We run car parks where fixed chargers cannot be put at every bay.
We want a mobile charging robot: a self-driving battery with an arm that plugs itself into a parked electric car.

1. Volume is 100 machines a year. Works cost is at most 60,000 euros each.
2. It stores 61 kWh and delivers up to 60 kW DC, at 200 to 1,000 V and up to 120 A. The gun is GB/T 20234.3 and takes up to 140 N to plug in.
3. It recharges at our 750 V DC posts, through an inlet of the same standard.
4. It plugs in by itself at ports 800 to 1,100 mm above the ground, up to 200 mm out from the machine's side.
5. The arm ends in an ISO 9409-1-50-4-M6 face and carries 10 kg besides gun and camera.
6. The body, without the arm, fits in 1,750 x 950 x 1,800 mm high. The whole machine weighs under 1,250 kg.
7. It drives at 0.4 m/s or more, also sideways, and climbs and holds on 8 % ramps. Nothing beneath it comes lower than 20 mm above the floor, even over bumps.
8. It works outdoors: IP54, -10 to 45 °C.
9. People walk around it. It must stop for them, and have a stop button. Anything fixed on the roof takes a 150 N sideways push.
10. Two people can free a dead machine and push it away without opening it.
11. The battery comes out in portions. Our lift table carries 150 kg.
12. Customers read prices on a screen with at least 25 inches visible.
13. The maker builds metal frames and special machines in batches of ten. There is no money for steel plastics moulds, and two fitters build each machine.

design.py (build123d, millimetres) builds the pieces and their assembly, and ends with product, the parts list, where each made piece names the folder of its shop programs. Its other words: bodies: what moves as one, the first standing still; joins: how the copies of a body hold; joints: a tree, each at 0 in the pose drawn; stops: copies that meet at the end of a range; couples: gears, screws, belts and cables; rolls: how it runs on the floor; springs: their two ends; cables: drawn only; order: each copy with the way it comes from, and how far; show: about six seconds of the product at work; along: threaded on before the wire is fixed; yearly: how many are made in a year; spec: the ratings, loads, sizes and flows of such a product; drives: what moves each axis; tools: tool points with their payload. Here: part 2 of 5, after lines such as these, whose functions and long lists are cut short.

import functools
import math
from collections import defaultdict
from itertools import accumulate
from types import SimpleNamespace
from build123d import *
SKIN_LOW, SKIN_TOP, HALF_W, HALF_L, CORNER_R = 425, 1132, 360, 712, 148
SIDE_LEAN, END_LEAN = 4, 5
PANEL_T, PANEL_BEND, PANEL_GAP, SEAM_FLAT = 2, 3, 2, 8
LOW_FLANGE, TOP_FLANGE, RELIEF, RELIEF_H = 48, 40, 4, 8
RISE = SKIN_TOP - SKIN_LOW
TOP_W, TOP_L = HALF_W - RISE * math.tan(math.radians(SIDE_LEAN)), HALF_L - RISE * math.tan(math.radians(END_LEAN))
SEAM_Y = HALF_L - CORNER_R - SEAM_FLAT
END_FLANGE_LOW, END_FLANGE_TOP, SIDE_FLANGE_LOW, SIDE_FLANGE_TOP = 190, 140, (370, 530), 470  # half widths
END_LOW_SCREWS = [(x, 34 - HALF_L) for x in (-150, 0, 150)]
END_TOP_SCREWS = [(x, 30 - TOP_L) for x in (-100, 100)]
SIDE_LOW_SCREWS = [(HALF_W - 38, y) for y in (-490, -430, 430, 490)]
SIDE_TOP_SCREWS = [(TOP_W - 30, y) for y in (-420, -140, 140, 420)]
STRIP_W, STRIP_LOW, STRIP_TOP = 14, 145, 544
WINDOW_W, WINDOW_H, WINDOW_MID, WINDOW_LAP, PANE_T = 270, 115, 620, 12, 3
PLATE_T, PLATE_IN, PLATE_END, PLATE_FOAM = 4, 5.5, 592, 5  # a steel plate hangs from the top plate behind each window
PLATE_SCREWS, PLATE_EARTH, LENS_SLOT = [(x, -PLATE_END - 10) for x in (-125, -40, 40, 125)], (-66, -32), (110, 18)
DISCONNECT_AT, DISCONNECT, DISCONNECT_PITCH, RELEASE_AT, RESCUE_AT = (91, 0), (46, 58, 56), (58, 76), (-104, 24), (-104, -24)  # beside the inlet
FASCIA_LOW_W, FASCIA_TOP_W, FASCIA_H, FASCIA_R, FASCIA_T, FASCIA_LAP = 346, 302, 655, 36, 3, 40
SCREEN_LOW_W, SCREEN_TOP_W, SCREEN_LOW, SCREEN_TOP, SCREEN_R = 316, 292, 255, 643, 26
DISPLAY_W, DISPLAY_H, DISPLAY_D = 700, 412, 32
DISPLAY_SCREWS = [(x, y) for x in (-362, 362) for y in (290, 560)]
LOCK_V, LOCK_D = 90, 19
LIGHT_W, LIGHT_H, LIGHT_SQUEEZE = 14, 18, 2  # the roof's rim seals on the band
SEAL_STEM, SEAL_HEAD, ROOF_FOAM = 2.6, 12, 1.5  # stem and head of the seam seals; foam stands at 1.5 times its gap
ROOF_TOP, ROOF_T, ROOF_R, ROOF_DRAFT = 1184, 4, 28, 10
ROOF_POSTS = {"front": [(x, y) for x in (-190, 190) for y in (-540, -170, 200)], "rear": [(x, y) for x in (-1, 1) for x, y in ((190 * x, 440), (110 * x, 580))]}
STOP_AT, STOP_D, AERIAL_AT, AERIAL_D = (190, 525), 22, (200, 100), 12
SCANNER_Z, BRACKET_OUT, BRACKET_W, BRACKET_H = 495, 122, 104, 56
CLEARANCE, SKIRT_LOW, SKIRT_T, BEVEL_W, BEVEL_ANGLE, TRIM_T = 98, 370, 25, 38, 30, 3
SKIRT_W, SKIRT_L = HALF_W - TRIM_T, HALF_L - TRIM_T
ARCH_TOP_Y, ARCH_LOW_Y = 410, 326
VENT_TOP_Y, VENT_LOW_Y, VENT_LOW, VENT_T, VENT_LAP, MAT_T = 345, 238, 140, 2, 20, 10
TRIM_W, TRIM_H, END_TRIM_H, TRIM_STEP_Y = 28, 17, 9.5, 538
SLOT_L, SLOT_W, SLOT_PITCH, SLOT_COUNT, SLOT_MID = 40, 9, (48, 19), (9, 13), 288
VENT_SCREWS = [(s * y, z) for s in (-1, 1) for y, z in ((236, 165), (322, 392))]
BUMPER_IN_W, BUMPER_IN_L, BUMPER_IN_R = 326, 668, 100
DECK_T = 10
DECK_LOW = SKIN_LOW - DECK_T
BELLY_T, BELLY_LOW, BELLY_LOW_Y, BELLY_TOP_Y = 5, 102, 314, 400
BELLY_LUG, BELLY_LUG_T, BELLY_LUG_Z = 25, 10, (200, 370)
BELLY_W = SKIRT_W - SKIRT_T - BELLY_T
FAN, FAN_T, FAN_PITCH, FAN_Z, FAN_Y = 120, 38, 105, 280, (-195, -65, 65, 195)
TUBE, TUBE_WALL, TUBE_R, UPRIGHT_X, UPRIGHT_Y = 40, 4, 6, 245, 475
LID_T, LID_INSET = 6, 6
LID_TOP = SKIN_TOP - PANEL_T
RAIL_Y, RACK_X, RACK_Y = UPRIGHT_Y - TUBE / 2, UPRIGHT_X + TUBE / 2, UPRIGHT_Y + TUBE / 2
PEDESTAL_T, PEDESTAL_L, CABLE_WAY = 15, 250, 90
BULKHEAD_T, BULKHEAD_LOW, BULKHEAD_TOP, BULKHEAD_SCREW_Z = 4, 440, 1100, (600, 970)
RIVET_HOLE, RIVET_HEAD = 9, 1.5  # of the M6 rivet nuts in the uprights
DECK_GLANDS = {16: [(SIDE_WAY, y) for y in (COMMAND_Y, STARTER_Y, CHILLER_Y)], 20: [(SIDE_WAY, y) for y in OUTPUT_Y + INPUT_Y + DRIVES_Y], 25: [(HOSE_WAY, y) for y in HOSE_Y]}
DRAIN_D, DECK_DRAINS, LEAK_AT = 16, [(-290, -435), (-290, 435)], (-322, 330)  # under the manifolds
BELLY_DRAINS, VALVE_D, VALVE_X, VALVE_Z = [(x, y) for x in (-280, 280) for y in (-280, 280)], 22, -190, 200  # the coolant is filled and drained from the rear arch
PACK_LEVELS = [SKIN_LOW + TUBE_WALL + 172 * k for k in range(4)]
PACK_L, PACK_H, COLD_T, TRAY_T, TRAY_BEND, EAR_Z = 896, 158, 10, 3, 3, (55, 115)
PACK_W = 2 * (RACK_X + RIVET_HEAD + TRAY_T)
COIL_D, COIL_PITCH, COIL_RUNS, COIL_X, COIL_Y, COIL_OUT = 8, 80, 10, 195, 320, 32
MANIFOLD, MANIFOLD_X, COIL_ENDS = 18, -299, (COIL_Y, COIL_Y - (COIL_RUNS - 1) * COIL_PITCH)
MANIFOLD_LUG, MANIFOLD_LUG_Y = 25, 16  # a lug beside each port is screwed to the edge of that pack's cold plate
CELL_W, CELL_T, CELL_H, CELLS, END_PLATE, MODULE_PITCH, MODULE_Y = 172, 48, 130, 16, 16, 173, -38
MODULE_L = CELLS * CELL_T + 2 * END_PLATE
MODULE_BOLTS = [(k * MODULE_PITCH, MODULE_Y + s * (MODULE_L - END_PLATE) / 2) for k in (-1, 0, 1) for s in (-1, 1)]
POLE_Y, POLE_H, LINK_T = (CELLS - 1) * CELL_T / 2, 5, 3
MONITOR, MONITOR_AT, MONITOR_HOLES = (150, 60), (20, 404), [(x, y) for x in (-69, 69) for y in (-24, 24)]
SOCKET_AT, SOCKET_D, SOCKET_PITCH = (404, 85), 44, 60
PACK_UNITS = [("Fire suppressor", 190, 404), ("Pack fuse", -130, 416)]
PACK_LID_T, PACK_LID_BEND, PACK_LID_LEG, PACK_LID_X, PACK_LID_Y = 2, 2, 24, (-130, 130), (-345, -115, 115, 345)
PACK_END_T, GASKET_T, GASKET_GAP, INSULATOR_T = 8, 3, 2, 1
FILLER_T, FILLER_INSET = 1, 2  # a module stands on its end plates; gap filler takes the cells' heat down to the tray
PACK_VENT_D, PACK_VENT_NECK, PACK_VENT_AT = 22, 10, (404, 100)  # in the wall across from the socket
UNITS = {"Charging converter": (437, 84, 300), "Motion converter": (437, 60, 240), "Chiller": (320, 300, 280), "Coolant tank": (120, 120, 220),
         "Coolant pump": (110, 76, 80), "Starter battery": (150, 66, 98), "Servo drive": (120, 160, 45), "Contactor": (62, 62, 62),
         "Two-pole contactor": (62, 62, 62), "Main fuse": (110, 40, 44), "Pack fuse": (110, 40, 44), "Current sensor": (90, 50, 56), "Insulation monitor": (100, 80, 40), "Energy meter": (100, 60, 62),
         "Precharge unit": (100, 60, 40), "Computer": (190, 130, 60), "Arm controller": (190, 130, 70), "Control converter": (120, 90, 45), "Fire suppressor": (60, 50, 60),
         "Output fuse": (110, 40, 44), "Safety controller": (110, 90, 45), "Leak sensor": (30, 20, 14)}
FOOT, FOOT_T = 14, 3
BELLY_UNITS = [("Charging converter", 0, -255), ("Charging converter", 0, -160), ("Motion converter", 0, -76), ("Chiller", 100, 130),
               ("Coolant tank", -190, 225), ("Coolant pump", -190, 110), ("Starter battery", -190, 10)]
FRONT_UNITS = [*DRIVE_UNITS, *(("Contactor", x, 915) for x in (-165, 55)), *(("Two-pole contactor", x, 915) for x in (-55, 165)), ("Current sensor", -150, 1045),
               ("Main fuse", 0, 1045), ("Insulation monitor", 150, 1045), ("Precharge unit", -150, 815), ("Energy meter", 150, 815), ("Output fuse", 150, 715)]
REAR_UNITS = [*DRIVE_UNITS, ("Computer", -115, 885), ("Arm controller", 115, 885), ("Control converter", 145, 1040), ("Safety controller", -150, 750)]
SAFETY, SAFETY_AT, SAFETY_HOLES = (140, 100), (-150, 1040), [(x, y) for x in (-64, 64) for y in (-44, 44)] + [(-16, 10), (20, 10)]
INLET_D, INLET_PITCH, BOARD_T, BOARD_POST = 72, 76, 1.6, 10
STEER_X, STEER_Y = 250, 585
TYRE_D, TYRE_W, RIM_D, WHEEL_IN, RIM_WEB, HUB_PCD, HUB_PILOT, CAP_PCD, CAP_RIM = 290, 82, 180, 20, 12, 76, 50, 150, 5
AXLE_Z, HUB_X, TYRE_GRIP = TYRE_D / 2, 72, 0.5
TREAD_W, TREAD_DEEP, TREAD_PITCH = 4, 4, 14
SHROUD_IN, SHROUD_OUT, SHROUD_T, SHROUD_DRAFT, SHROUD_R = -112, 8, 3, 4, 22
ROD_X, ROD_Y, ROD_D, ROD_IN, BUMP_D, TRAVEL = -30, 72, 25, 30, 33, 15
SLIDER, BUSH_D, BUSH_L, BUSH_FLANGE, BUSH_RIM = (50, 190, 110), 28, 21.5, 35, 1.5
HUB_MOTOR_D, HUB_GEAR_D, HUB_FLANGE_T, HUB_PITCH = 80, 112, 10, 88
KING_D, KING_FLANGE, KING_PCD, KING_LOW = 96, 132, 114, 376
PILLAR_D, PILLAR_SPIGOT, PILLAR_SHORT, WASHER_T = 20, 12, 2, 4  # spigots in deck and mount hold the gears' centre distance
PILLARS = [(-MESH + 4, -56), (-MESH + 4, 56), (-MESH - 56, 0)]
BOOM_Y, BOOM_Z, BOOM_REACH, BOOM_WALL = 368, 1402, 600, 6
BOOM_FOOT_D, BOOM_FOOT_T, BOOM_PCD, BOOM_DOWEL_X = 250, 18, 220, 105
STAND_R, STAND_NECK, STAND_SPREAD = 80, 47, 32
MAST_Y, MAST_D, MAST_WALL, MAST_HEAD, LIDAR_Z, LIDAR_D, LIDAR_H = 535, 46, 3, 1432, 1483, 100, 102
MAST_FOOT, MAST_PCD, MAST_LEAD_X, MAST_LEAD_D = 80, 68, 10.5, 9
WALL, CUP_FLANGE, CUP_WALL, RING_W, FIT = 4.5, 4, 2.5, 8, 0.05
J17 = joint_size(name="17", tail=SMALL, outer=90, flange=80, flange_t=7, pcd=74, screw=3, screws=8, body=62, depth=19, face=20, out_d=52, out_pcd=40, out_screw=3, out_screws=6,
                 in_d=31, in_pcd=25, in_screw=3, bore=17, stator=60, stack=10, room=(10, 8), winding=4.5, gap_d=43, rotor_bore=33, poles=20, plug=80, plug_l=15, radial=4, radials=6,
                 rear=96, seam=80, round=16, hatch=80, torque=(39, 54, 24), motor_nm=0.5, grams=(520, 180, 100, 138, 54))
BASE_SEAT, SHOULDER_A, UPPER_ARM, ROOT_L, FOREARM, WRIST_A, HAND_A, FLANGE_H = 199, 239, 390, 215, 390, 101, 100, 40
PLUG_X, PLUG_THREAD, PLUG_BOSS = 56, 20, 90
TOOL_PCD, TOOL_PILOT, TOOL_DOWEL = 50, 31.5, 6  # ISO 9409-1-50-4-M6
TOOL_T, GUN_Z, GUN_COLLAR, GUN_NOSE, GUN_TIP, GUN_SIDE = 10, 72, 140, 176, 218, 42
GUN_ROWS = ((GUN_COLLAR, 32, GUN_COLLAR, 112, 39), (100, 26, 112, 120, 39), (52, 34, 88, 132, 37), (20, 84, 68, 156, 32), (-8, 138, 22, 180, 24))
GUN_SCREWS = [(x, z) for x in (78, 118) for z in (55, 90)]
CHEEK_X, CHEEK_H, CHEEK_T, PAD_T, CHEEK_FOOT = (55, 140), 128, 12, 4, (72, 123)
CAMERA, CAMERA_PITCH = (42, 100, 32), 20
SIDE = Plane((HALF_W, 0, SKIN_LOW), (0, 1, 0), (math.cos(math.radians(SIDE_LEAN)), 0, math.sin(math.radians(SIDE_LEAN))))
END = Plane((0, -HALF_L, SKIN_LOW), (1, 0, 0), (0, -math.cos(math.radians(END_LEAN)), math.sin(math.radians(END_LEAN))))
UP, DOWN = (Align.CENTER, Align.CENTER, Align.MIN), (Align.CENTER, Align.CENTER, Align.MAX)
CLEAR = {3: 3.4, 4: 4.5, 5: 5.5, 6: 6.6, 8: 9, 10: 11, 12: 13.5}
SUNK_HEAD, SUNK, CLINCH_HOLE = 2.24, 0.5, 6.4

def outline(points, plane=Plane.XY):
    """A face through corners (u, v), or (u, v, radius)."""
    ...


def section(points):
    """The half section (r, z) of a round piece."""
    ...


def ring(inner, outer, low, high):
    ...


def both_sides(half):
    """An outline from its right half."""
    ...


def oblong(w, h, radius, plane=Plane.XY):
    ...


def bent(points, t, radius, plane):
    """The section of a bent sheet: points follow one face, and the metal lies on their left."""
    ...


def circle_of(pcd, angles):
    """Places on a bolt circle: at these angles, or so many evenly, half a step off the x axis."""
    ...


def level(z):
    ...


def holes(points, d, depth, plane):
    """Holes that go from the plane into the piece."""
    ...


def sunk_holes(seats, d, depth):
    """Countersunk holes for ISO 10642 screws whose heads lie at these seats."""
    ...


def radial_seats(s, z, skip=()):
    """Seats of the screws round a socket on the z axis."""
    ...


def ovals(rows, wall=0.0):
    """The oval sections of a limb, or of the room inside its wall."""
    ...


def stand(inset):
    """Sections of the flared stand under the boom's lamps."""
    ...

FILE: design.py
def make_supply_plug():
    with BuildPart() as plug:
        revolve(section([(0, -9), (PLUG_THREAD / 2, -9), (PLUG_THREAD / 2, 0), (14, 0), (14, 6), (12, 6), (12, 14), (14, 14), (14, 32), (11, 34), (11, 66), (8, 76), (0, 76)]), Axis.Z)
    return plug.part


# ---------------------------------------------------------------- tool
def make_tool_flange():
    j = J17
    bore = (j.plug + FIT) / 2
    with BuildPart() as flange:
        revolve(section([(bore + 0.5, 0), (j.outer / 2, 0), (j.outer / 2, FLANGE_H - 8), (j.outer / 2 - 8, FLANGE_H), (TOOL_PILOT / 2, FLANGE_H), (TOOL_PILOT / 2, FLANGE_H - 5), (10, FLANGE_H - 5),
                         (10, FLANGE_H - 12), (bore - 3, FLANGE_H - 12), (bore - 3, j.plug_l + 1), (bore, j.plug_l + 1), (bore, 0.5)]), Axis.Z)
        holes(circle_of(TOOL_PCD, 4), 6, 12, level(FLANGE_H))
        holes([(TOOL_PCD / 2, 0)], TOOL_DOWEL, 12, level(FLANGE_H))
        sunk_holes(radial_seats(j, j.plug_l / 2), j.radial, 6)
    return flange.part


def make_centring_ring():
    r = TOOL_PILOT / 2 - 0.015
    with BuildPart() as spigot:
        revolve(section([(10, -5), (r - 0.5, -5), (r, -4.5), (r, 4.3), (r - 0.5, 4.8), (10, 4.8)]), Axis.Z)
    return spigot.part


CHEEK_Y = GUN_SIDE + PAD_T
CHEEK_SCREWS = [(x, CHEEK_Y + CHEEK_T / 2) for x in CHEEK_FOOT]
CAMERA_AT = (CHEEK_X[1] - CAMERA[0] / 2, CHEEK_Y + CHEEK_T - CAMERA[1] / 2, TOOL_T + CHEEK_H)  # over the gun, on the cheek's top edge
CAMERA_SCREWS = [(s * CAMERA_PITCH / 2, (CAMERA[1] - CHEEK_T) / 2) for s in (-1, 1)]


def make_tool_plate():
    """Its pilot is blind, so that the plate closes the flange's bore."""
    front, edge = CHEEK_X[1], CHEEK_Y + CHEEK_T
    with BuildPart() as plate:
        extrude(outline([(-45, edge, 30), (-45, -45, 40), (front, -45, 10), (front, edge, 3)]), TOOL_T)
        holes([(0, 0)], TOOL_PILOT, 5, Plane.XY.reverse())
        holes(circle_of(TOOL_PCD, 4) + CHEEK_SCREWS, CLEAR[6], TOOL_T, level(TOOL_T))
        holes([(TOOL_PCD / 2, 0)], TOOL_DOWEL, TOOL_T, level(TOOL_T))
    return plate.part


def make_gun_cheek():
    """Stands on its lower edge, y = 0."""
    with BuildPart() as cheek:
        extrude(outline([(CHEEK_X[0], 0), (CHEEK_X[1], 0), (CHEEK_X[1], CHEEK_H, 5), (CHEEK_X[0], CHEEK_H, 5)]), CHEEK_T)
        sunk_holes([Pos(x, z - TOOL_T, 0) * Rot(180, 0, 0) for x, z in GUN_SCREWS], 5, CHEEK_T)
        holes([(x, CHEEK_T / 2) for x in CHEEK_FOOT], 6, 14, Plane.XZ)
        holes([(CAMERA_AT[0] + x, -CHEEK_T / 2) for x, y in CAMERA_SCREWS], 5, 12, Plane((0, CHEEK_H, 0), (1, 0, 0), (0, 1, 0)))
    return cheek.part


def make_gun_pad():
    with BuildPart() as pad:
        extrude(outline([(66, 42, 6), (130, 42, 6), (130, 103, 6), (66, 103, 6)]), PAD_T)
        holes(GUN_SCREWS, CLEAR[5], PAD_T, level(PAD_T))
    return pad.part


def make_gun():
    axis = Plane((0, 0, GUN_Z), (1, 0, 0), (0, -1, 0))
    with BuildPart() as gun:
        loft(ovals(GUN_ROWS))
        revolve(outline([(GUN_COLLAR - 6, 0), (GUN_COLLAR - 6, 42, 3), (GUN_NOSE, 42, 8), (GUN_NOSE, 0)], axis), Axis((0, 0, GUN_Z), (1, 0, 0)))
        extrude(outline([(66, 42, 6), (130, 42, 6), (130, 103, 6), (66, 103, 6)], Plane.XZ), -GUN_SIDE)
        extrude(outline([(70, 16, 3), (GUN_NOSE + 26, 26), (GUN_NOSE + 26, 37), (GUN_NOSE + 20, 37), (GUN_NOSE + 20, 33), (GUN_NOSE - 8, 33), (GUN_NOSE - 8, 45), (70, 45)], Plane.XZ), 7, both=True)  # latch
        holes(GUN_SCREWS, 5, 12, Plane.XZ.offset(12 - GUN_SIDE))
    return gun.part


def make_gun_nose():
    """GB/T 20234.3 face: two 12 power sockets, a 6 earth socket and six 3 signal sockets."""
    face = Plane((GUN_TIP, 0, GUN_Z), (0, 1, 0), (1, 0, 0))
    with BuildPart() as nose:
        with BuildSketch(face):
            Circle(31.5)
        extrude(amount=GUN_NOSE - GUN_TIP)
        chamfer(nose.edges().group_by(Axis.X)[-1], 1.5)
        holes([(0, 0)], 56, 6, face)
        holes([(-17, 0), (17, 0)], 12, 36, face)
        holes([(0, 20)], 6, 36, face)
        holes([(-12, -18), (12, -18), (0, -22), (0, -11), (-14, 18), (14, 18)], 3, 30, face)
    return nose.part


def make_port_camera():
    w, l, h = CAMERA
    with BuildPart() as camera:
        extrude(oblong(w, l, 5), h)
        chamfer(camera.edges().group_by(Axis.Z)[-1], 1)
        holes([(-32, h / 2), (22, h / 2)], 16, 3, Plane.YZ.offset(w / 2))  # lenses
        holes([(-5, h / 2)], 22, 2, Plane.YZ.offset(w / 2))  # lamp
        holes(CAMERA_SCREWS, CLEAR[5], h, level(h))
    return camera.part


# ---------------------------------------------------------------- cabinet skin
def hull(inset):
    """The front of the cabinet's skin, or of the room inside it."""
    with BuildPart() as body:
        with Locations((0, -HALF_L, SKIN_LOW - 40)):
            Box(3 * HALF_W, HALF_L, RISE + 80, align=UP)
        for face in (END, SIDE, Plane(Rot(0, 0, 180) * Location(SIDE))):
            split(bisect_by=face.offset(-inset), keep=Keep.BOTTOM)
        fillet([e for e in body.edges() if e.length > RISE + 80 and e.center().Y < -SEAM_Y], CORNER_R - inset)
    return body.part


def flanges(half, top, plane):
    """Sections of a panel's lower and upper flange; u points outward."""
    lean = (half - top) / RISE
    return (bent([(half - LOW_FLANGE, SKIN_LOW), (half, SKIN_LOW), (half - 20 * lean, SKIN_LOW + 20)], PANEL_T, PANEL_BEND, plane),
            bent([(top + 20 * lean, SKIN_TOP - 20), (top, SKIN_TOP), (top - TOP_FLANGE, SKIN_TOP)], PANEL_T, PANEL_BEND, plane))


# The corner that carries the front scanner: z runs up the axis of its curve, x points out along the diagonal
CORNER_UP = Vector(math.tan(math.radians(SIDE_LEAN)), math.tan(math.radians(END_LEAN)), 1)
CORNER_AT = Vector(CORNER_R / SIDE.z_dir.X - HALF_W, -CORNER_R / END.z_dir.Y - HALF_L, SKIN_LOW) + CORNER_UP * (SCANNER_Z - SKIN_LOW)
CORNER = Location(Plane(CORNER_AT, CORNER_UP.cross(Vector(-1, 1, 0)), CORNER_UP))
BRACKET_AT = Pos(CORNER_AT) * Rot(0, 0, -135)
BRACKET_SEATS = [CORNER * Rot(0, 0, a) * Pos(CORNER_R - PANEL_T - 0.1, 0, -14) * Rot(0, -90, 0) for a in (-13, 13)]
BRACKET_WAY = CORNER * Pos(CORNER_R - PANEL_T - 1, 0, -14) * Rot(0, -90, 0)
SCANNER_X, SCANNER_D, SCANNER_PITCH = CORNER_R + 62, 54, 72


def make_end_panel():
    low, top = flanges(HALF_L, TOP_L, Plane((0, 0, 0), (0, -1, 0), (-1, 0, 0)))
    with BuildPart() as panel:
        add(hull(0))
        add(hull(PANEL_T), mode=Mode.SUBTRACT)
        split(bisect_by=END.offset(-CORNER_R - SEAM_FLAT))
        split(bisect_by=level(SKIN_LOW))
        split(bisect_by=level(SKIN_TOP), keep=Keep.BOTTOM)
        for z, half, flange in ((SKIN_LOW, END_FLANGE_LOW, low), (SKIN_TOP, END_FLANGE_TOP, top)):
            with Locations((0, -HALF_L, z)):
                Box(2 * (half + RELIEF), 200, 2 * RELIEF_H, mode=Mode.SUBTRACT)
            extrude(flange, half, both=True)
        extrude(oblong(WINDOW_W, WINDOW_H, 12, Plane(Location(END) * Pos(0, WINDOW_MID))), -5, mode=Mode.SUBTRACT)
        extrude(oblong(STRIP_W, STRIP_TOP - STRIP_LOW, 5, Plane(Location(END) * Pos(0, (STRIP_LOW + STRIP_TOP) / 2))), -5, mode=Mode.SUBTRACT)
        holes(END_LOW_SCREWS, CLINCH_HOLE, PANEL_T, level(SKIN_LOW + PANEL_T))
        holes(END_TOP_SCREWS, CLEAR[5], PANEL_T, level(SKIN_TOP))
        for seat in BRACKET_SEATS:
            holes([(0, 0)], CLEAR[5], 5, Plane(seat))
        holes([(0, 0)], 14, 5, Plane(BRACKET_WAY))
    return panel.part


def fascia_outline(grow, z=0.0, low=0.0):
    return outline(both_sides([(FASCIA_LOW_W + grow - low * (FASCIA_LOW_W - FASCIA_TOP_W) / FASCIA_H, low), (FASCIA_TOP_W + grow, FASCIA_H + grow, FASCIA_R + grow)]), level(z))


def screen_outline(grow, z=0.0):
    return outline(both_sides([(SCREEN_LOW_W + grow, SCREEN_LOW - grow, SCREEN_R + grow), (SCREEN_TOP_W + grow, SCREEN_TOP + grow, SCREEN_R + grow)]), level(z))


SIDE_EDGE, SIDE_HIGH = HALF_L - (CORNER_R + SEAM_FLAT) / -END.z_dir.Y - PANEL_GAP, RISE / SIDE.z_dir.X


def make_seam_seal():
    """Runs up the seam along y; its stem is squeezed between two panels."""
    with BuildPart() as seal:
        extrude(outline(both_sides([(SEAL_HEAD / 2, -2 * PANEL_T), (SEAL_HEAD / 2, -PANEL_T), (SEAL_STEM / 2, -PANEL_T), (SEAL_STEM / 2, -0.3)]), Plane.XZ.offset(-1)), SIDE_HIGH, dir=(0, 1, 0))
    return seal.part


def make_side_panel():
    low, top = flanges(HALF_W, TOP_W, Plane.XZ)
    with BuildPart() as panel:
        extrude(outline(both_sides([(SIDE_EDGE, 0.2), (SIDE_EDGE - (HALF_L - TOP_L), SIDE_HIGH)]), SIDE), -PANEL_T)
        extrude(SIDE * fascia_outline(1, low=-10), -PANEL_T, mode=Mode.SUBTRACT)
        with Locations((TOP_W, 0, SKIN_TOP)):
            Box(40, 2 * (SIDE_FLANGE_TOP + RELIEF), 2 * RELIEF_H, mode=Mode.SUBTRACT)
        extrude(top, SIDE_FLANGE_TOP, both=True)
        for side in (-1, 1):
            middle, half = side * sum(SIDE_FLANGE_LOW) / 2, (SIDE_FLANGE_LOW[1] - SIDE_FLANGE_LOW[0]) / 2
            with Locations((HALF_W, middle, SKIN_LOW)):
                Box(40, 2 * (half + RELIEF), 2 * RELIEF_H, mode=Mode.SUBTRACT)
            extrude(Pos(0, middle, 0) * low, half, both=True)
        holes(SIDE_LOW_SCREWS, CLINCH_HOLE, PANEL_T, level(SKIN_LOW + PANEL_T))
        holes(SIDE_TOP_SCREWS, CLEAR[5], PANEL_T, level(SKIN_TOP))
    return panel.part


def make_relief_seal():
    """Sealant that fills the notch beside a flange; y points inward."""
    with BuildPart() as seal:
        Box(RELIEF, LID_INSET, RELIEF_H, align=(Align.CENTER, Align.MIN, Align.MIN))
    return seal.part


def make_fascia_frame(screen):
    """Closes the side panel behind the fascia, which is bonded on it. The display hangs on its studs."""
    with BuildPart() as frame:
        extrude(outline(both_sides([(FASCIA_LOW_W + FASCIA_LAP, 12, 8), (FASCIA_LOW_W + FASCIA_LAP, FASCIA_H + 25, 8)])), FASCIA_T)
        if screen:
            extrude(screen_outline(2), FASCIA_T, mode=Mode.SUBTRACT)
            holes(DISPLAY_SCREWS, 4, FASCIA_T, level(FASCIA_T))
        holes([(0, LOCK_V)], LOCK_D + 0.5, FASCIA_T, level(FASCIA_T))
    return frame.part


def make_fascia(screen):
    with BuildPart() as fascia:
        extrude(fascia_outline(0, low=1), FASCIA_T)
        if screen:
            extrude(screen_outline(1), FASCIA_T, mode=Mode.SUBTRACT)
        holes([(0, LOCK_V)], LOCK_D, FASCIA_T, level(FASCIA_T))
    return fascia.part


def make_display():
    middle = (SCREEN_LOW + SCREEN_TOP) / 2
    with BuildPart() as case:
        with Locations((0, middle, 0)):
            Box(DISPLAY_W, DISPLAY_H, DISPLAY_D, align=DOWN)
        chamfer(case.edges().group_by(Axis.Z)[0], 6)
        with Locations(*((x, y, 0) for x, y in DISPLAY_SCREWS)):
            Box(30, 30, 3, align=DOWN)
        holes(DISPLAY_SCREWS, CLEAR[4], 3, Plane.XY)
    return case.part


def make_touch_glass():
    with BuildPart() as glass:
        extrude(screen_outline(0), 2 * FASCIA_T)
    return glass.part


def make_panel_part(d, head, high, long):
    """A lock, aerial or like part with a threaded neck for a hole in a panel."""
    with BuildPart() as part:
        revolve(section([(0, -long), (d / 2, -long), (d / 2, 0), (head / 2, 0), (head / 2, high, min(high, head) / 3), (0, high)]), Axis.Z)
    return part.part


def make_lock():
    with BuildPart() as lock:
        add(make_panel_part(LOCK_D, 26, 4, 18))
        with Locations((0, 0, 4)):
            Box(2, 10, 12, mode=Mode.SUBTRACT)
    return lock.part


def make_stop_button():
    with BuildPart() as button:
        revolve(section([(0, -34), (9, -34), (9, -14), (STOP_D / 2, -14), (STOP_D / 2, 0), (14, 0), (14, 4), (8, 4), (8, 14), (16, 17), (16, 25, 5), (0, 25)]), Axis.Z)
    return button.part


def make_panel_nut(d):
    with BuildPart() as nut:
        with BuildSketch():
            RegularPolygon(d / 2 + 2.5, 6, major_radius=False)
            Circle(d / 2, mode=Mode.SUBTRACT)
        extrude(amount=3)
    return nut.part


def four(u, v, at=(0, 0)):
    """The corners of a rectangle of screws."""
    return [(at[0] + x * u / 2, at[1] + y * v / 2) for x in (-1, 1) for y in (-1, 1)]


INLET_SCREWS, DISCONNECT_SCREWS = four(INLET_PITCH, INLET_PITCH), four(*DISCONNECT_PITCH, DISCONNECT_AT)
PANE = (WINDOW_W + 2 * WINDOW_LAP, WINDOW_H + 2 * WINDOW_LAP)
PLATE_AT = Location(END) * Pos(0, WINDOW_MID, -PLATE_IN)


def make_window():
    with BuildPart() as pane:
        extrude(oblong(*PANE, 12), PANE_T)
    return pane.part


def make_window_plate(inlet):
    """Bolted under the top plate; it shuts the window off from the battery bay, and carries what stands in it"""
    face, top, low = Plane(PLATE_AT), LID_TOP - LID_T, (PLATE_AT * Pos(0, -PANE[1] / 2)).position
    knee = -low.Y - (top - low.Z) * math.tan(math.radians(END_LEAN))
    with BuildPart() as plate:
        extrude(bent([(-low.Y, low.Z), (knee, top), (PLATE_END, top)], PLATE_T, PLATE_T, Plane((0, 0, 0), (0, -1, 0), (-1, 0, 0))), PANE[0] / 2, both=True)
        holes(PLATE_SCREWS, 5, PLATE_T, level(top))
        holes(END_TOP_SCREWS, 7, PLATE_T, level(top))
        if inlet:
            holes([(0, 0)], INLET_D + 1, PLATE_T, face)
            extrude(oblong(DISCONNECT[0] + 1, DISCONNECT[1] + 1, 6, Plane(PLATE_AT * Pos(*DISCONNECT_AT))), -PLATE_T, mode=Mode.SUBTRACT)
            holes(INLET_SCREWS + DISCONNECT_SCREWS, CLEAR[5], PLATE_T, face)
            holes([RELEASE_AT], LOCK_D + 0.4, PLATE_T, face)
            holes([RESCUE_AT], STOP_D + 0.4, PLATE_T, face)
        else:
            extrude(oblong(*LENS_SLOT, 8, face), -PLATE_T, mode=Mode.SUBTRACT)
    return plate.part


def make_inlet_seal():
    with BuildPart() as seal:
        extrude(oblong(*PANE, 12), PLATE_FOAM)
        extrude(oblong(WINDOW_W + 4, WINDOW_H + 4, 14), PLATE_FOAM, mode=Mode.SUBTRACT)
    return seal.part


def make_disconnect():
    """Its socket lies behind the plate; the locked plug pulls out by its handle"""
    (w, h, deep), high = DISCONNECT, 26
    with BuildPart() as disconnect:
        extrude(oblong(w, h, 6, level(-deep)), deep + high)
        extrude(oblong(DISCONNECT_PITCH[0] + 14, DISCONNECT_PITCH[1] + 16, 7), 4)
        extrude(bent([(w / 2, high), (w / 2, high + 16), (-w / 2, high + 16), (-w / 2, high)], 5, 3, Plane.XZ), 7, both=True)
        with Locations((0, -18, high)):
            Cylinder(8, 3, align=UP)
            Box(2, 8, 12, mode=Mode.SUBTRACT)
        holes(four(*DISCONNECT_PITCH), CLEAR[5], 4, level(4))
    return disconnect.part


def make_inlet():
    """GB/T 20234.3 vehicle inlet with its cap on"""
    with BuildPart() as inlet:
        extrude(oblong(INLET_PITCH + 18, INLET_PITCH + 18, 9), 4)
        revolve(section([(0, -72), (INLET_D / 2, -72, 6), (INLET_D / 2, 4), (39, 4), (39, 14, 4), (0, 14)]), Axis.Z)
        holes(INLET_SCREWS, CLEAR[5], 4, level(4))
    return inlet.part


def make_front_camera():
    with BuildPart() as camera:
        extrude(oblong(124, 30, 12), -26)
        holes([(x, 0) for x in (-47, -12, 20, 47)], 12, 1.5, Plane.XY)
    return camera.part


def make_light_guide():
    with BuildPart() as guide:
        extrude(oblong(STRIP_W - 0.6, STRIP_TOP - STRIP_LOW - 0.6, 5), PANE_T)
    return guide.part


def make_light_bar():
    with BuildPart() as bar:
        extrude(oblong(STRIP_W + 20, STRIP_TOP - STRIP_LOW + 10, 3), -10)
    return bar.part


BAND_SEAM = TOP_L - CORNER_R - SEAM_FLAT  # the band is in four lengths, so that each comes off with its panel
ROOF_LOW = SKIN_TOP + LIGHT_H - LIGHT_SQUEEZE


def make_end_band():
    with BuildPart() as band:
        extrude(bent([(-TOP_W, -BAND_SEAM), (-TOP_W, -TOP_L), (TOP_W, -TOP_L), (TOP_W, -BAND_SEAM)], LIGHT_W, CORNER_R - LIGHT_W, Plane.XY), LIGHT_H)
    return band.part


def make_side_band():
    with BuildPart() as band:
        with Locations((TOP_W - LIGHT_W / 2, 0, 0)):
            Box(LIGHT_W, 2 * BAND_SEAM, LIGHT_H, align=UP)
    return band.part


def roof_body(inset, below=0.0):
    """The whole roof, or the tool that it is formed on; z = 0 at its rim."""
    grow = below * math.tan(math.radians(ROOF_DRAFT)) - inset / math.cos(math.radians(ROOF_DRAFT)) - 1
    with BuildPart() as body:
        extrude(oblong(2 * (TOP_W + grow), 2 * (TOP_L + grow), CORNER_R + grow, level(-below)), ROOF_TOP - ROOF_LOW + below - inset, taper=ROOF_DRAFT)
        fillet(body.edges().group_by(Axis.Z)[-1], ROOF_R - inset)
    return body.part


ROOF_HOLES = {"front": [(AERIAL_AT, AERIAL_D)], "rear": [((0, MAST_Y), MAST_D + 2), (STOP_AT, STOP_D)]}
ROOF_GAP, COLLAR_H, NOTCH_FLAT = 4, 12, 3


def round_stand(gap, plane):
    """An outline that keeps this gap from the boom's stand."""
    return oblong(2 * (STAND_SPREAD + STAND_R + gap), 2 * (STAND_R + gap), STAND_R - NOTCH_FLAT + gap, plane)


def make_roof(part):
    top = level(ROOF_TOP - ROOF_LOW)
    with BuildPart() as roof:
        add(roof_body(0))
        add(roof_body(ROOF_T, 1), mode=Mode.SUBTRACT)
        split(bisect_by=Plane((0, BOOM_Y + (PANEL_GAP if part == "rear" else -PANEL_GAP) / 2, 0), z_dir=(0, 1 if part == "rear" else -1, 0)))
        extrude(round_stand(ROOF_GAP, Plane(Pos(0, BOOM_Y, ROOF_TOP - ROOF_LOW))), -ROOF_T, mode=Mode.SUBTRACT)
        holes(ROOF_POSTS[part], CLEAR[6], ROOF_T, top)  # the roof grows in the sun
        for at, d in ROOF_HOLES[part]:
            holes([at], d + 0.4, ROOF_T, top)
    return roof.part


def make_roof_seal():
    """Half of the seam between the roofs."""
    with BuildPart() as seal:
        add(roof_body(0))
        add(roof_body(2 * ROOF_T, 1), mode=Mode.SUBTRACT)
        with Locations((STAND_SPREAD + STAND_R + ROOF_FOAM * ROOF_GAP, 0, 0)):
            Box(HALF_W, ROOF_FOAM * PANEL_GAP, 100, align=(Align.MIN, Align.CENTER, Align.MIN), mode=Mode.INTERSECT)
    return seal.part


def make_boom_collar():
    """Lies in the boom's frame."""
    with BuildPart() as collar:
        extrude(round_stand(ROOF_FOAM * ROOF_GAP, Plane(Pos(0, 0, ROOF_TOP - BOOM_Z) * Rot(0, 0, 90))), -COLLAR_H)
        loft(stand(0), mode=Mode.SUBTRACT)
    return collar.part


def make_mast_collar():
    hole = MAST_D + 2.4
    with BuildPart() as collar:
        revolve(ring(hole - ROOF_FOAM * (hole - MAST_D), hole, -ROOF_T, 0), Axis.Z)
    return collar.part


SCANNER_SCREWS = [(SCANNER_X, s * SCANNER_PITCH / 2) for s in (-1, 1)]


def make_scanner_bracket():
    tip, half, low, here = CORNER_R + BRACKET_OUT, BRACKET_W / 2, -BRACKET_H / 2, BRACKET_AT.inverse()
    with BuildPart() as bracket:
        extrude(outline([(100, -half), (tip, -half, 26), (tip, half, 26), (100, half)], level(low)), BRACKET_H)
        chamfer([e for e in bracket.edges().filter_by(Plane.XY) if e.center().X > 101], 8)
        extrude(outline([(CORNER_R + 24, 5 - half), (tip - 5, 5 - half, 21), (tip - 5, half - 5, 21), (CORNER_R + 24, half - 5)], level(low + 10)), BRACKET_H - 20, mode=Mode.SUBTRACT)
        with Locations(here * CORNER):
            Cylinder(CORNER_R, 200, mode=Mode.SUBTRACT)
        holes([(SCANNER_X, 0)], SCANNER_D + 1, 12, level(low).reverse())
        holes(SCANNER_SCREWS, 3.2, 12, level(low).reverse())
        for seat in BRACKET_SEATS:
            holes([(0, 0)], 3.8, 20, Plane(here * seat))
        holes([(0, 0)], 14, 40, Plane(here * BRACKET_WAY))
    return bracket.part


def make_scanner():
    with BuildPart() as scanner:
        revolve(section([(0, -34), (23, -34, 4), (25, -3), (SCANNER_D / 2, -3), (SCANNER_D / 2, 32), (0, 32)]), Axis.Z)
        extrude(oblong(SCANNER_D + 6, SCANNER_PITCH + 12, 10), -3)
        holes([(0, y) for x, y in SCANNER_SCREWS], CLEAR[4], 3, Plane.XY)
    return scanner.part


# ---------------------------------------------------------------- skirt
BEVEL_D = BEVEL_W * math.tan(math.radians(BEVEL_ANGLE))
ARCH = [(ARCH_LOW_Y, CLEARANCE, 46), (ARCH_TOP_Y, SKIRT_LOW, 12)]  # half outline of the sill and arch: y, z
VENT_OPENING = [(VENT_LOW_Y - VENT_LAP - 6, VENT_LOW + 12, 12), (VENT_TOP_Y - 2 * VENT_LAP, DECK_LOW)]
MAT = both_sides([(VENT_OPENING[0][0] - 3, VENT_OPENING[0][1] + 3, 12), (VENT_OPENING[1][0] - 6, DECK_LOW - 3, 12)])


def make_side_skirt():
    """Lies on its back: x along the cabinet, y up."""
    with BuildPart() as skirt:
        extrude(outline(both_sides([*ARCH, (SEAM_Y - PANEL_GAP, SKIRT_LOW), (SEAM_Y - PANEL_GAP, DECK_LOW)])), SKIRT_T)
        face = skirt.faces().sort_by(Axis.Z)[-1]
        chamfer([e for e in face.edges() if e.center().Y < SKIRT_LOW + 1], BEVEL_W, BEVEL_D, reference=face)
        extrude(outline(both_sides(VENT_OPENING)), SKIRT_T, mode=Mode.SUBTRACT)
        holes(VENT_SCREWS, CLEAR[6], SKIRT_T, level(SKIRT_T))  # ABS grows more than the frame
    return skirt.part


def make_end_skirt():
    high = DECK_LOW - SKIRT_LOW
    with BuildPart() as skirt:
        extrude(oblong(2 * SKIRT_W, 2 * SKIRT_L, CORNER_R - TRIM_T), high)
        face = skirt.faces().sort_by(Axis.Z)[0]
        chamfer(face.edges(), BEVEL_D, BEVEL_W, reference=face)
        extrude(oblong(2 * BUMPER_IN_W, 2 * BUMPER_IN_L, BUMPER_IN_R), high, mode=Mode.SUBTRACT)
        split(bisect_by=Plane.XZ.offset(SEAM_Y))
        holes(END_LOW_SCREWS, CLEAR[5], high, level(high))
    return skirt.part


def make_end_trim():
    with BuildPart() as trim:
        extrude(bent([(-HALF_W, -SEAM_Y), (-HALF_W, -HALF_L), (HALF_W, -HALF_L), (HALF_W, -SEAM_Y)], TRIM_T, CORNER_R - TRIM_T, Plane.XY), END_TRIM_H)
    return trim.part


def make_arch_trim():
    """One outline for all four arches; two are turned over."""
    under = SKIN_LOW - TRIM_H
    lean = (VENT_TOP_Y - VENT_LOW_Y) / (SKIN_LOW - VENT_LOW)
    with BuildPart() as trim:
        extrude(outline([(VENT_LOW_Y + 1, VENT_LOW, 2), (VENT_LOW_Y + TRIM_W, VENT_LOW, 8), (VENT_TOP_Y + TRIM_W - TRIM_H * lean, under, 8), (TRIM_STEP_Y - 7, under), (TRIM_STEP_Y, DECK_LOW),
                         (SEAM_Y - PANEL_GAP, DECK_LOW), (SEAM_Y - PANEL_GAP, SKIN_LOW), (VENT_TOP_Y + 1, SKIN_LOW, 12)]), TRIM_T)
    return trim.part


def make_vent_panel():
    with BuildPart() as panel:
        with BuildSketch():
            add(outline(both_sides([(VENT_LOW_Y, VENT_LOW, 3), (VENT_TOP_Y, SKIN_LOW, 3)])))
            with Locations((0, SLOT_MID)), GridLocations(*SLOT_PITCH, *SLOT_COUNT):
                SlotOverall(SLOT_L, SLOT_W, mode=Mode.SUBTRACT)
        extrude(amount=VENT_T)
        holes(VENT_SCREWS, CLEAR[5], VENT_T, level(VENT_T))
    return panel.part


def make_filter_mat():
    with BuildPart() as mat:
        extrude(outline(MAT), MAT_T)
    return mat.part


# ---------------------------------------------------------------- welded frame
CORNERS = {"front right": (1, -1), "rear right": (1, 1), "front left": (-1, -1), "rear left": (-1, 1)}
STEER_AT = {name: Pos(sx * STEER_X, sy * STEER_Y, 0) * Rot(0, 0, 0 if sx > 0 else 180) for name, (sx, sy) in CORNERS.items()}
FAN_SCREWS = [(x * FAN_PITCH / 2, y * FAN_PITCH / 2) for x, y in ((-1, 1), (1, -1))]
FAN_AT = [Pos(y, FAN_Z) * Rot(0, 0, 90 * (y > 0)) for y in FAN_Y]  # each with its screws inside the skirt's opening
BELLY_LEAN = math.atan2(BELLY_TOP_Y - BELLY_LOW_Y, DECK_LOW - BELLY_LOW)
LUG_AT = [Pos(s * (BELLY_LOW_Y + (z - BELLY_LOW) * math.tan(BELLY_LEAN)), z) * Rot(0, 0, -s * math.degrees(BELLY_LEAN)) * Pos(-s * (BELLY_T + BELLY_LUG / 2), 0) for s in (-1, 1) for z in BELLY_LUG_Z]
VALVE_AT = Pos(VALVE_X, BELLY_LOW_Y + (VALVE_Z - BELLY_LOW) * math.tan(BELLY_LEAN), VALVE_Z) * Rot(-90 - math.degrees(BELLY_LEAN), 0, 0)
PEDESTAL_POSTS = [(x, y) for x, y in ROOF_POSTS["rear"] if y < BOOM_Y + PEDESTAL_L / 2]


def turned_round(points):
    """These places, and the same at the cabinet's other end."""
    return [*points, *((-x, -y) for x, y in points)]


def at_corners(points):
    return [tuple((at * Pos(*p)).position)[:2] for at in STEER_AT.values() for p in points]


def unit_feet(name, x, y):
    return [(x + s * (UNITS[name][0] + FOOT) / 2, y) for s in (-1, 1)]


def make_deck():
    top = level(DECK_T)
    with BuildPart() as deck:
        extrude(oblong(2 * SKIRT_W, 2 * SKIRT_L, CORNER_R - TRIM_T), DECK_T)
        for d, points in DECK_GLANDS.items():
            holes(points, d, DECK_T, top)
        holes(at_corners([(0, 0)]), KING_D + 0.2, DECK_T, top)
        holes(at_corners(circle_of(KING_PCD, 4)), CLEAR[8], DECK_T, top)
        holes(at_corners(PILLARS), PILLAR_SPIGOT, DECK_T, top)
        holes(turned_round(END_LOW_SCREWS + SIDE_LOW_SCREWS), CLEAR[5], DECK_T, top)
        holes(DECK_DRAINS, DRAIN_D, DECK_T, top)
        holes([(LEAK_AT[0], LEAK_AT[1] + u) for u, v in unit_feet("Leak sensor", 0, 0)], 4, DECK_T, top)
    return deck.part


def make_belly():
    drop = BELLY_T * math.sin(BELLY_LEAN) + 0.04
    top = (BELLY_TOP_Y - drop * math.tan(BELLY_LEAN), DECK_LOW - drop)
    with BuildPart() as belly:
        extrude(bent([(-top[0], top[1]), (-BELLY_LOW_Y, BELLY_LOW), (BELLY_LOW_Y, BELLY_LOW), top], BELLY_T, BELLY_T + 1, Plane.YZ), BELLY_W, both=True)
        holes([p for unit in BELLY_UNITS for p in unit_feet(*unit)], 5, BELLY_T, level(BELLY_LOW + BELLY_T))
        holes(BELLY_DRAINS, 8, BELLY_T, level(BELLY_LOW + BELLY_T))
        holes([(0, 0)], VALVE_D + 0.4, BELLY_T, Plane(VALVE_AT))
    return belly.part


def make_belly_lug():
    with BuildPart() as lug:
        Box(BELLY_LUG, BELLY_LUG, BELLY_LUG_T, align=DOWN)
        holes([(0, 0)], 5, BELLY_LUG_T, Plane.XY)
    return lug.part


def make_belly_side():
    """Comes off with its fans; the units in the belly then slide out sideways."""
    with BuildPart() as side:
        extrude(outline(both_sides([(BELLY_LOW_Y + 1, BELLY_LOW - 1, 8), (BELLY_TOP_Y + 1, DECK_LOW - 1, 3)])), BELLY_T)
        holes([(y, FAN_Z) for y in FAN_Y], FAN - 4, BELLY_T, level(BELLY_T))
        holes([tuple((at * Pos(*p)).position)[:2] for at in FAN_AT for p in FAN_SCREWS], CLEAR[4], BELLY_T, level(BELLY_T))
        holes(VENT_SCREWS, 5, BELLY_T, level(BELLY_T))
        sunk_holes([Pos(0, 0, BELLY_T) * at for at in LUG_AT], 5, BELLY_T)
    return side.part


UPRIGHT_L = LID_TOP - LID_T - SKIN_LOW

def tube_section(plane):
    return oblong(TUBE, TUBE, TUBE_R, plane) - oblong(TUBE - 2 * TUBE_WALL, TUBE - 2 * TUBE_WALL, TUBE_R - TUBE_WALL, plane)


def make_upright():
    """The same at all four corners: drilled right through, for the rivet nuts of the packs' ears and the bulkheads."""
    with BuildPart() as post:
        extrude(tube_section(Plane.XY), UPRIGHT_L)
        holes([(0, z + ear - SKIN_LOW) for z in PACK_LEVELS for ear in EAR_Z], RIVET_HOLE, TUBE, Plane.YZ.offset(TUBE / 2))
        holes([(0, z - SKIN_LOW) for z in BULKHEAD_SCREW_Z], RIVET_HOLE, TUBE, Plane.XZ.offset(TUBE / 2))
    return post.part


def make_pack_rail():
    with BuildPart() as rail:
        extrude(outline([(0, 0), (TUBE, 0), (TUBE, TUBE_WALL), (TUBE_WALL, TUBE_WALL), (TUBE_WALL, TUBE), (0, TUBE)], Plane.YZ), RACK_X, both=True)
    return rail.part


def make_roof_beam():
    with BuildPart() as beam:
        extrude(tube_section(Plane.XZ), RACK_Y, both=True)
    return beam.part


def make_top_plate():
    top = level(LID_T)
    with BuildPart() as plate:
        extrude(oblong(2 * (TOP_W - LID_INSET), 2 * (TOP_L - LID_INSET), CORNER_R - LID_INSET), LID_T)
        extrude(oblong(330, 660, 30, Plane(Pos(0, -130, 0))), LID_T, mode=Mode.SUBTRACT)
        extrude(oblong(BOOM_FOOT_D, PEDESTAL_L - 50, 20, Plane(Pos(0, BOOM_Y, 0))), LID_T, mode=Mode.SUBTRACT)
        holes([(0, MAST_Y), STOP_AT], 30, LID_T, top)
        holes(turned_round(PLATE_SCREWS), CLEAR[5], LID_T, top)
        holes(turned_round(END_TOP_SCREWS + SIDE_TOP_SCREWS) + [p for p in ROOF_POSTS["front"] + ROOF_POSTS["rear"] if p not in PEDESTAL_POSTS]
              + [(x, MAST_Y + y) for x, y in circle_of(MAST_PCD, 4)], 5, LID_T, top)
    return plate.part


def make_pedestal():
    """Spans from one roof beam to the other."""
    with BuildPart() as pad:
        extrude(oblong(2 * UPRIGHT_X - TUBE, PEDESTAL_L - 6, 15), PEDESTAL_T)
        holes([(x, y - BOOM_Y) for x, y in PEDESTAL_POSTS], 5, PEDESTAL_T, level(PEDESTAL_T))
        holes([(0, 0)], CABLE_WAY, PEDESTAL_T, level(PEDESTAL_T))
        holes(circle_of(BOOM_PCD, 4), CLEAR[12], PEDESTAL_T, level(PEDESTAL_T))
        holes([(0, -BOOM_DOWEL_X), (0, BOOM_DOWEL_X)], 8, PEDESTAL_T, level(PEDESTAL_T))
    return pad.part


BULKHEAD_SCREWS = [(x, z) for x in (-UPRIGHT_X, UPRIGHT_X) for z in BULKHEAD_SCREW_Z]
SAFETY_POSTS = [(SAFETY_AT[0] + x, SAFETY_AT[1] + y) for x, y in SAFETY_HOLES]


def make_bulkhead(front):
    top = level(BULKHEAD_T)
    with BuildPart() as plate:
        extrude(oblong(2 * RACK_X, BULKHEAD_TOP - BULKHEAD_LOW, 10, Plane(Pos(0, (BULKHEAD_LOW + BULKHEAD_TOP) / 2, 0))), BULKHEAD_T)
        holes(BULKHEAD_SCREWS, CLEAR[6], BULKHEAD_T, top)
        holes([p for unit in (FRONT_UNITS if front else REAR_UNITS) for p in unit_feet(*unit)], 4, BULKHEAD_T, top)
        if not front:
            holes(SAFETY_POSTS, 3, BULKHEAD_T, top)
    return plate.part


# ---------------------------------------------------------------- power and control units
def unit_screw(name):
    return 5 if any(name == unit[0] for unit in BELLY_UNITS) else 4


def make_unit(name):
    """A bought case on two feet."""
    w, h, d = UNITS[name]
    with BuildPart() as unit:
        extrude(oblong(w + 2 * FOOT, min(h, 60), 4), FOOT_T)
        if name in ("Contactor", "Two-pole contactor", "Fire suppressor"):
            revolve(section([(0, 0), (min(w, h) / 2, 0), (min(w, h) / 2, d, 4), (0, d)]), Axis.Z)
        elif name in ("Main fuse", "Output fuse", "Pack fuse", "Coolant pump"):
            with Locations((0, 0, d - h / 2)):
                Cylinder(h / 2, w - 30, rotation=(0, 90, 0))
            with Locations((15 - w / 2, 0, 0), (w / 2 - 15, 0, 0)):
                Box(30, h / 2, d, align=UP)
        else:
            extrude(oblong(w, h, 14 if name == "Coolant tank" else 4), d)
        if name in ("Contactor", "Two-pole contactor", "Starter battery"):  # studs
            with Locations((0, 0, d)), GridLocations(w / 2, h / 2, 2, 2 if name == "Two-pole contactor" else 1):
                Cylinder(6, 10, align=UP)
        if name == "Coolant tank":  # relief valve
            with Locations((0, 0, d)):
                Cylinder(22, 16, align=UP)
        if name in ("Servo drive", "Computer", "Arm controller", "Control converter"):  # cooling ribs
            with Locations((0, 0, d)), GridLocations(12, 1, int(w / 12) - 1, 1):
                Box(6, h - 40, 12, mode=Mode.SUBTRACT)
        if name in ("Charging converter", "Motion converter", "Chiller"):  # fan mouths
            for face in (Plane.YZ.offset(w / 2), Plane.YZ.offset(4 - w / 2)):
                holes([(0, d / 2)] if name == "Chiller" else [(0, d * k / 6) for k in (1, 3, 5)], min(h, d) - 16, 4, face)
        holes(unit_feet(name, 0, 0), CLEAR[unit_screw(name)], FOOT_T, level(FOOT_T))
    return unit.part


def make_fan():
    """Blows along z, out past its struts."""
    with BuildPart() as fan:
        extrude(oblong(FAN, FAN, 6), FAN_T)
        revolve(ring(44, FAN - 4, 0, FAN_T), Axis.Z, mode=Mode.SUBTRACT)
        with Locations((0, 0, FAN_T / 2)), PolarLocations(40, 7):
            Box(42, 30, 2, rotation=(40, 0, 0))
        with Locations((0, 0, FAN_T)), PolarLocations(40, 4):
            Box(38, 4, 3, align=DOWN)
        for face in (level(FAN_T), level(12)):
            holes(FAN_SCREWS, 4, 12, face)
    return fan.part


def make_board(size, screws):
    with BuildPart() as board:
        extrude(oblong(*size, 3), BOARD_T)
        holes(screws, 3.2, BOARD_T, level(BOARD_T))
    return board.part


# ---------------------------------------------------------------- battery pack
COIL_Z = COLD_T - COIL_D / 2 - 0.1
MONITOR_POSTS = [(MONITOR_AT[0] + x, MONITOR_AT[1] + y) for x, y in MONITOR_HOLES]
SOCKET_SCREWS = [(SOCKET_AT[0], SOCKET_AT[1] + s * SOCKET_PITCH / 2) for s in (-1, 1)]
PACK_LID_Z, PACK_FEET = PACK_H - 14, [p for unit in PACK_UNITS for p in unit_feet(*unit)]


def coil_path(out, z):
    """Centre line of the coolant coil: it comes in and leaves on the service side."""
    edges, r = [], COIL_PITCH / 2
    for k in range(COIL_RUNS):
        y, way = COIL_Y - k * COIL_PITCH, 1 if k % 2 == 0 else -1
        start, end = -out if k == 0 else -way * COIL_X, -out if k == COIL_RUNS - 1 else way * COIL_X
        edges.append(Edge.make_line((start, y, z), (end, y, z)))
        if k < COIL_RUNS - 1:
            edges.append(Edge.make_three_point_arc((end, y, z), (end + way * r, y - r, z), (end, y - 2 * r, z)))
    return Wire(edges)


def make_cold_plate():
    out, top = PACK_W / 2 + 1, level(COLD_T)
    with BuildPart() as plate:
        extrude(oblong(PACK_W, PACK_L, 6), COLD_T)
        with BuildSketch(Plane.YZ.offset(-out)):
            with Locations((COIL_Y, COLD_T)):
                Rectangle(COIL_D + 0.2, 2 * (COIL_D + 0.1))
        sweep(path=coil_path(out, COLD_T), mode=Mode.SUBTRACT)
        holes(MODULE_BOLTS, 6, COLD_T, top)
        holes(MONITOR_POSTS, 3, COLD_T, top)
        holes(PACK_FEET, 4, COLD_T, top)
        holes([(y + MANIFOLD_LUG_Y, COLD_T / 2) for y in COIL_ENDS], 5, 14, Plane.YZ.offset(14 - PACK_W / 2))
    return plate.part


def make_coolant_coil():
    out = PACK_W / 2 + COIL_OUT
    with BuildPart() as coil:
        with BuildSketch(Plane.YZ.offset(-out)):
            with Locations((COIL_Y, 0)):
                Circle(COIL_D / 2)
                Circle(COIL_D / 2 - 1, mode=Mode.SUBTRACT)
        sweep(path=coil_path(out, 0))
    return coil.part


def make_manifold():
    """z = 0 at the lowest pack's coil."""
    ports, edge = [z - PACK_LEVELS[0] for z in PACK_LEVELS], Plane.YZ.offset(-PACK_W / 2 - MANIFOLD_X)
    lugs = [(MANIFOLD_LUG_Y, z + COLD_T / 2 - COIL_Z) for z in ports]
    with BuildPart() as rail:
        extrude(oblong(MANIFOLD, MANIFOLD, 3, level(-8)), ports[-1] + 18)
        with Locations((0, 0, ports[-1] + 10)):
            Cylinder(7, 22, align=UP)  # air vent
        with BuildSketch(edge):
            with Locations(*((y - 1.5, z) for y, z in lugs)):
                Rectangle(17, COLD_T)
        extrude(amount=-MANIFOLD_LUG)
        holes(lugs, CLEAR[5], MANIFOLD_LUG, edge)
        holes([(0, z) for z in ports], COIL_D, 12, Plane.YZ.offset(MANIFOLD / 2))
    return rail.part


def make_pack_tray():
    w, top = PACK_W / 2, level(COLD_T + TRAY_T)
    service = Plane.YZ.offset(TRAY_T - w)
    with BuildPart() as tray:
        extrude(bent([(-w, PACK_H), (-w, COLD_T), (w, COLD_T), (w, PACK_H)], TRAY_T, TRAY_BEND, Plane.XZ), PACK_L / 2, both=True)
        extrude(oblong(2 * UPRIGHT_Y + 30, EAR_Z[1] - EAR_Z[0] + 30, 6, Plane(Location(service) * Pos(0, sum(EAR_Z) / 2))), -TRAY_T)  # ears
        holes([(y, z) for y in (-UPRIGHT_Y, UPRIGHT_Y) for z in EAR_Z], CLEAR[6], TRAY_T, service)
        holes([SOCKET_AT], SOCKET_D + 1, TRAY_T, service)
        holes(SOCKET_SCREWS, CLEAR[4], TRAY_T, service)
        holes([PACK_VENT_AT], PACK_VENT_D + 0.4, TRAY_T, Plane.YZ.offset(w))
        for face in (service, Plane.YZ.offset(w)):
            holes([(y, PACK_LID_Z) for y in PACK_LID_Y], 3, TRAY_T, face)
        holes(MODULE_BOLTS, CLEAR[6], TRAY_T, top)
        holes(MONITOR_POSTS, CLEAR[3], TRAY_T, top)
        holes(PACK_FEET, CLEAR[4], TRAY_T, top)
    return tray.part


def make_pack_end():
    """Welded tight into each end of the tray; y is up."""
    with BuildPart() as wall:
        extrude(outline(both_sides([(PACK_W / 2 - TRAY_T, COLD_T + TRAY_T, TRAY_BEND), (PACK_W / 2 - TRAY_T, PACK_H)])), PACK_END_T)
        holes([(x, PACK_LID_Z) for x in PACK_LID_X], 3, PACK_END_T, level(PACK_END_T))
    return wall.part


def make_pack_lid():
    w, l, top = PACK_W / 2 + PACK_LID_T, PACK_L / 2 + PACK_LID_T, PACK_H + GASKET_GAP + PACK_LID_T
    low, relief = PACK_H - PACK_LID_LEG, PACK_LID_T + PACK_LID_BEND + 1
    with BuildPart() as lid:
        for half, long, plane in ((w, l, Plane.XZ), (l, w, Plane.YZ)):
            extrude(bent([(half, low), (half, top), (-half, top), (-half, low)], PACK_LID_T, PACK_LID_BEND, plane), long - relief, both=True)
        holes([(y, PACK_LID_Z) for y in PACK_LID_Y], CLEAR[3], 2 * w, Plane.YZ.offset(w))
        holes([(x, PACK_LID_Z) for x in PACK_LID_X], CLEAR[3], 2 * l, Plane.XZ.offset(l))
    return lid.part


def make_pack_gasket():
    """Hangs under the lid; the walls' edges press into it."""
    with BuildPart() as gasket:
        extrude(oblong(PACK_W - 2, PACK_L - 2, 5), -GASKET_T)
        extrude(oblong(PACK_W - 16, PACK_L - 16, 2), -GASKET_T, mode=Mode.SUBTRACT)
    return gasket.part


def make_pack_insulator():
    """Lines the lid over all poles and links."""
    with BuildPart() as sheet:
        extrude(oblong(PACK_W - 18, PACK_L - 18, 5), INSULATOR_T)
    return sheet.part


def make_cell_module():
    """The plus pole, with round ends, lies at +y. Each end plate has a hole for its bolt."""
    with BuildPart() as module:
        Box(CELL_W - 4, MODULE_L, CELL_H - 3, align=UP)
        with GridLocations(1, MODULE_L - END_PLATE, 1, 2):
            Box(CELL_W, END_PLATE, CELL_H, align=UP)
        with GridLocations(1, CELL_T, 1, CELLS):
            Box(CELL_W, CELL_T - 2, CELL_H, align=UP)
        Box(CELL_W, CELLS * CELL_T, FILLER_T, align=UP, mode=Mode.SUBTRACT)
        with Locations(*(((-1) ** k * 58, (k + 1 - CELLS / 2) * CELL_T, CELL_H) for k in range(CELLS - 1))):  # welded links
            Box(28, 2 * CELL_T - 22, 3, align=UP)
        for y, radius in ((-POLE_Y, 1), (POLE_Y, 12)):
            extrude(oblong(90, 26, radius, Plane(Pos(0, y, CELL_H))), POLE_H)
        holes([(0, -POLE_Y), (0, POLE_Y)], 6, 10, level(CELL_H + POLE_H))
        holes([(0, y - MODULE_Y) for x, y in MODULE_BOLTS[:2]], CLEAR[6], CELL_H, level(CELL_H))
    return module.part


def make_gap_filler():
    with BuildPart() as layer:
        Box(CELL_W - 2 * FILLER_INSET, CELLS * CELL_T - 2 * FILLER_INSET, FILLER_T, align=UP)
    return layer.part


def make_module_link():
    with BuildPart() as link:
        extrude(oblong(MODULE_PITCH + 24, 20, 4), LINK_T)
        holes([(-MODULE_PITCH / 2, 0), (MODULE_PITCH / 2, 0)], CLEAR[6], LINK_T, level(LINK_T))
    return link.part


def make_pack_socket():
    with BuildPart() as socket:
        extrude(oblong(SOCKET_D + 8, SOCKET_PITCH + 14, 8), 3)
        revolve(section([(0, -20), (SOCKET_D / 2, -20), (SOCKET_D / 2, 26, 4), (0, 26)]), Axis.Z)
        holes([(0, z - SOCKET_AT[1]) for y, z in SOCKET_SCREWS], CLEAR[4], 3, level(3))
    return socket.part


# ---------------------------------------------------------------- corner module
ACROSS = Plane.YZ.location  # a round piece on the axle: its z points outward, its x along the cabinet
RODS = [(ROD_X, -ROD_Y), (ROD_X, ROD_Y)]
SLIDER_FACE = ROD_X + SLIDER[0] / 2
HUB_SCREWS = [(x * HUB_PITCH / 2, y * HUB_PITCH / 2) for x in (-1, 1) for y in (-1, 1)]
SHROUD_WALL = SHROUD_IN + SHROUD_T
STAY_SCREWS = [(-72, -26), (-72, 26)]


def make_tyre():
    with BuildPart() as tyre:
        revolve(section([(RIM_D / 2, 0), (RIM_D / 2 + 14, 0), (TYRE_D / 2, 3, 16), (TYRE_D / 2, TYRE_W - 3, 16), (RIM_D / 2 + 14, TYRE_W), (RIM_D / 2, TYRE_W)]), Axis.Z)
        for z in (TYRE_W / 2 + k * TREAD_PITCH for k in (-1, 0, 1)):
            revolve(ring(TYRE_D - 2 * TREAD_DEEP, TYRE_D + 2, z - TREAD_W / 2, z + TREAD_W / 2), Axis.Z, mode=Mode.SUBTRACT)
    return tyre.part


def make_rim():
    """z = 0 on the gearbox's flange."""
    r, back, front = (RIM_D + TYRE_GRIP) / 2, WHEEL_IN - HUB_X, WHEEL_IN + TYRE_W - HUB_X - 6
    with BuildPart() as rim:
        revolve(section([(HUB_PILOT / 2 + 0.025, 0), (r - 12, 0, 4), (r - 12, back), (r - 1, back), (r, back + 2), (r, front - 2), (r - 1, front), (r - 24, front), (r - 24, RIM_WEB), (HUB_PILOT / 2 + 0.025, RIM_WEB)]), Axis.Z)
        holes(circle_of(HUB_PCD, 6), CLEAR[8], RIM_WEB, level(RIM_WEB))
        holes(circle_of(CAP_PCD, 3), 4, 12, level(front))
    return rim.part


def make_hub_cap():
    r = RIM_D / 2 - 1
    with BuildPart() as cap:
        revolve(section([(0, 0), (r, 0), (r, CAP_RIM, 3), (r - 26, CAP_RIM), (r - 50, 11, 80), (0, 11)]), Axis.Z)
        sunk_holes([Pos(x, y, CAP_RIM) for x, y in circle_of(CAP_PCD, 3)], 4, CAP_RIM)
    return cap.part


def make_wheel_drive():
    """z = 0 on the slider's outer face."""
    out = HUB_X - SLIDER_FACE
    with BuildPart() as drive:
        revolve(section([(0, -92), (HUB_MOTOR_D / 2, -92, 6), (HUB_MOTOR_D / 2, 0), (HUB_GEAR_D / 2, 0), (HUB_GEAR_D / 2, out - 4, 3), (48.1, out - 4), (48.1, out - 20), (0, out - 20)]), Axis.Z)
        extrude(oblong(HUB_PITCH + 20, HUB_PITCH + 20, 10), HUB_FLANGE_T)
        holes(HUB_SCREWS, CLEAR[8], HUB_FLANGE_T, level(HUB_FLANGE_T))
        holes(HUB_SCREWS, 15, out, level(HUB_FLANGE_T + out))
    return drive.part


def make_wheel_flange():
    with BuildPart() as flange:
        revolve(section([(0, -19.9), (48, -19.9), (48, 0), (HUB_PILOT / 2, 0), (HUB_PILOT / 2, 7), (HUB_PILOT / 2 - 1, 8), (0, 8)]), Axis.Z)
        holes(circle_of(HUB_PCD, 6), 8, 16, Plane.XY)
    return flange.part


def make_slider():
    """About the axle: z outward from its outer face, y up."""
    t, w, h = SLIDER
    with BuildPart() as slider:
        Box(w, h, t, align=DOWN)
        holes([(0, 0)], HUB_MOTOR_D + 0.1, t, Plane.XY)
        holes(HUB_SCREWS, 8, t, Plane.XY)
        holes([(-ROD_Y, -t / 2), (ROD_Y, -t / 2)], BUSH_D, h, Plane.XZ.offset(h / 2))
    return slider.part
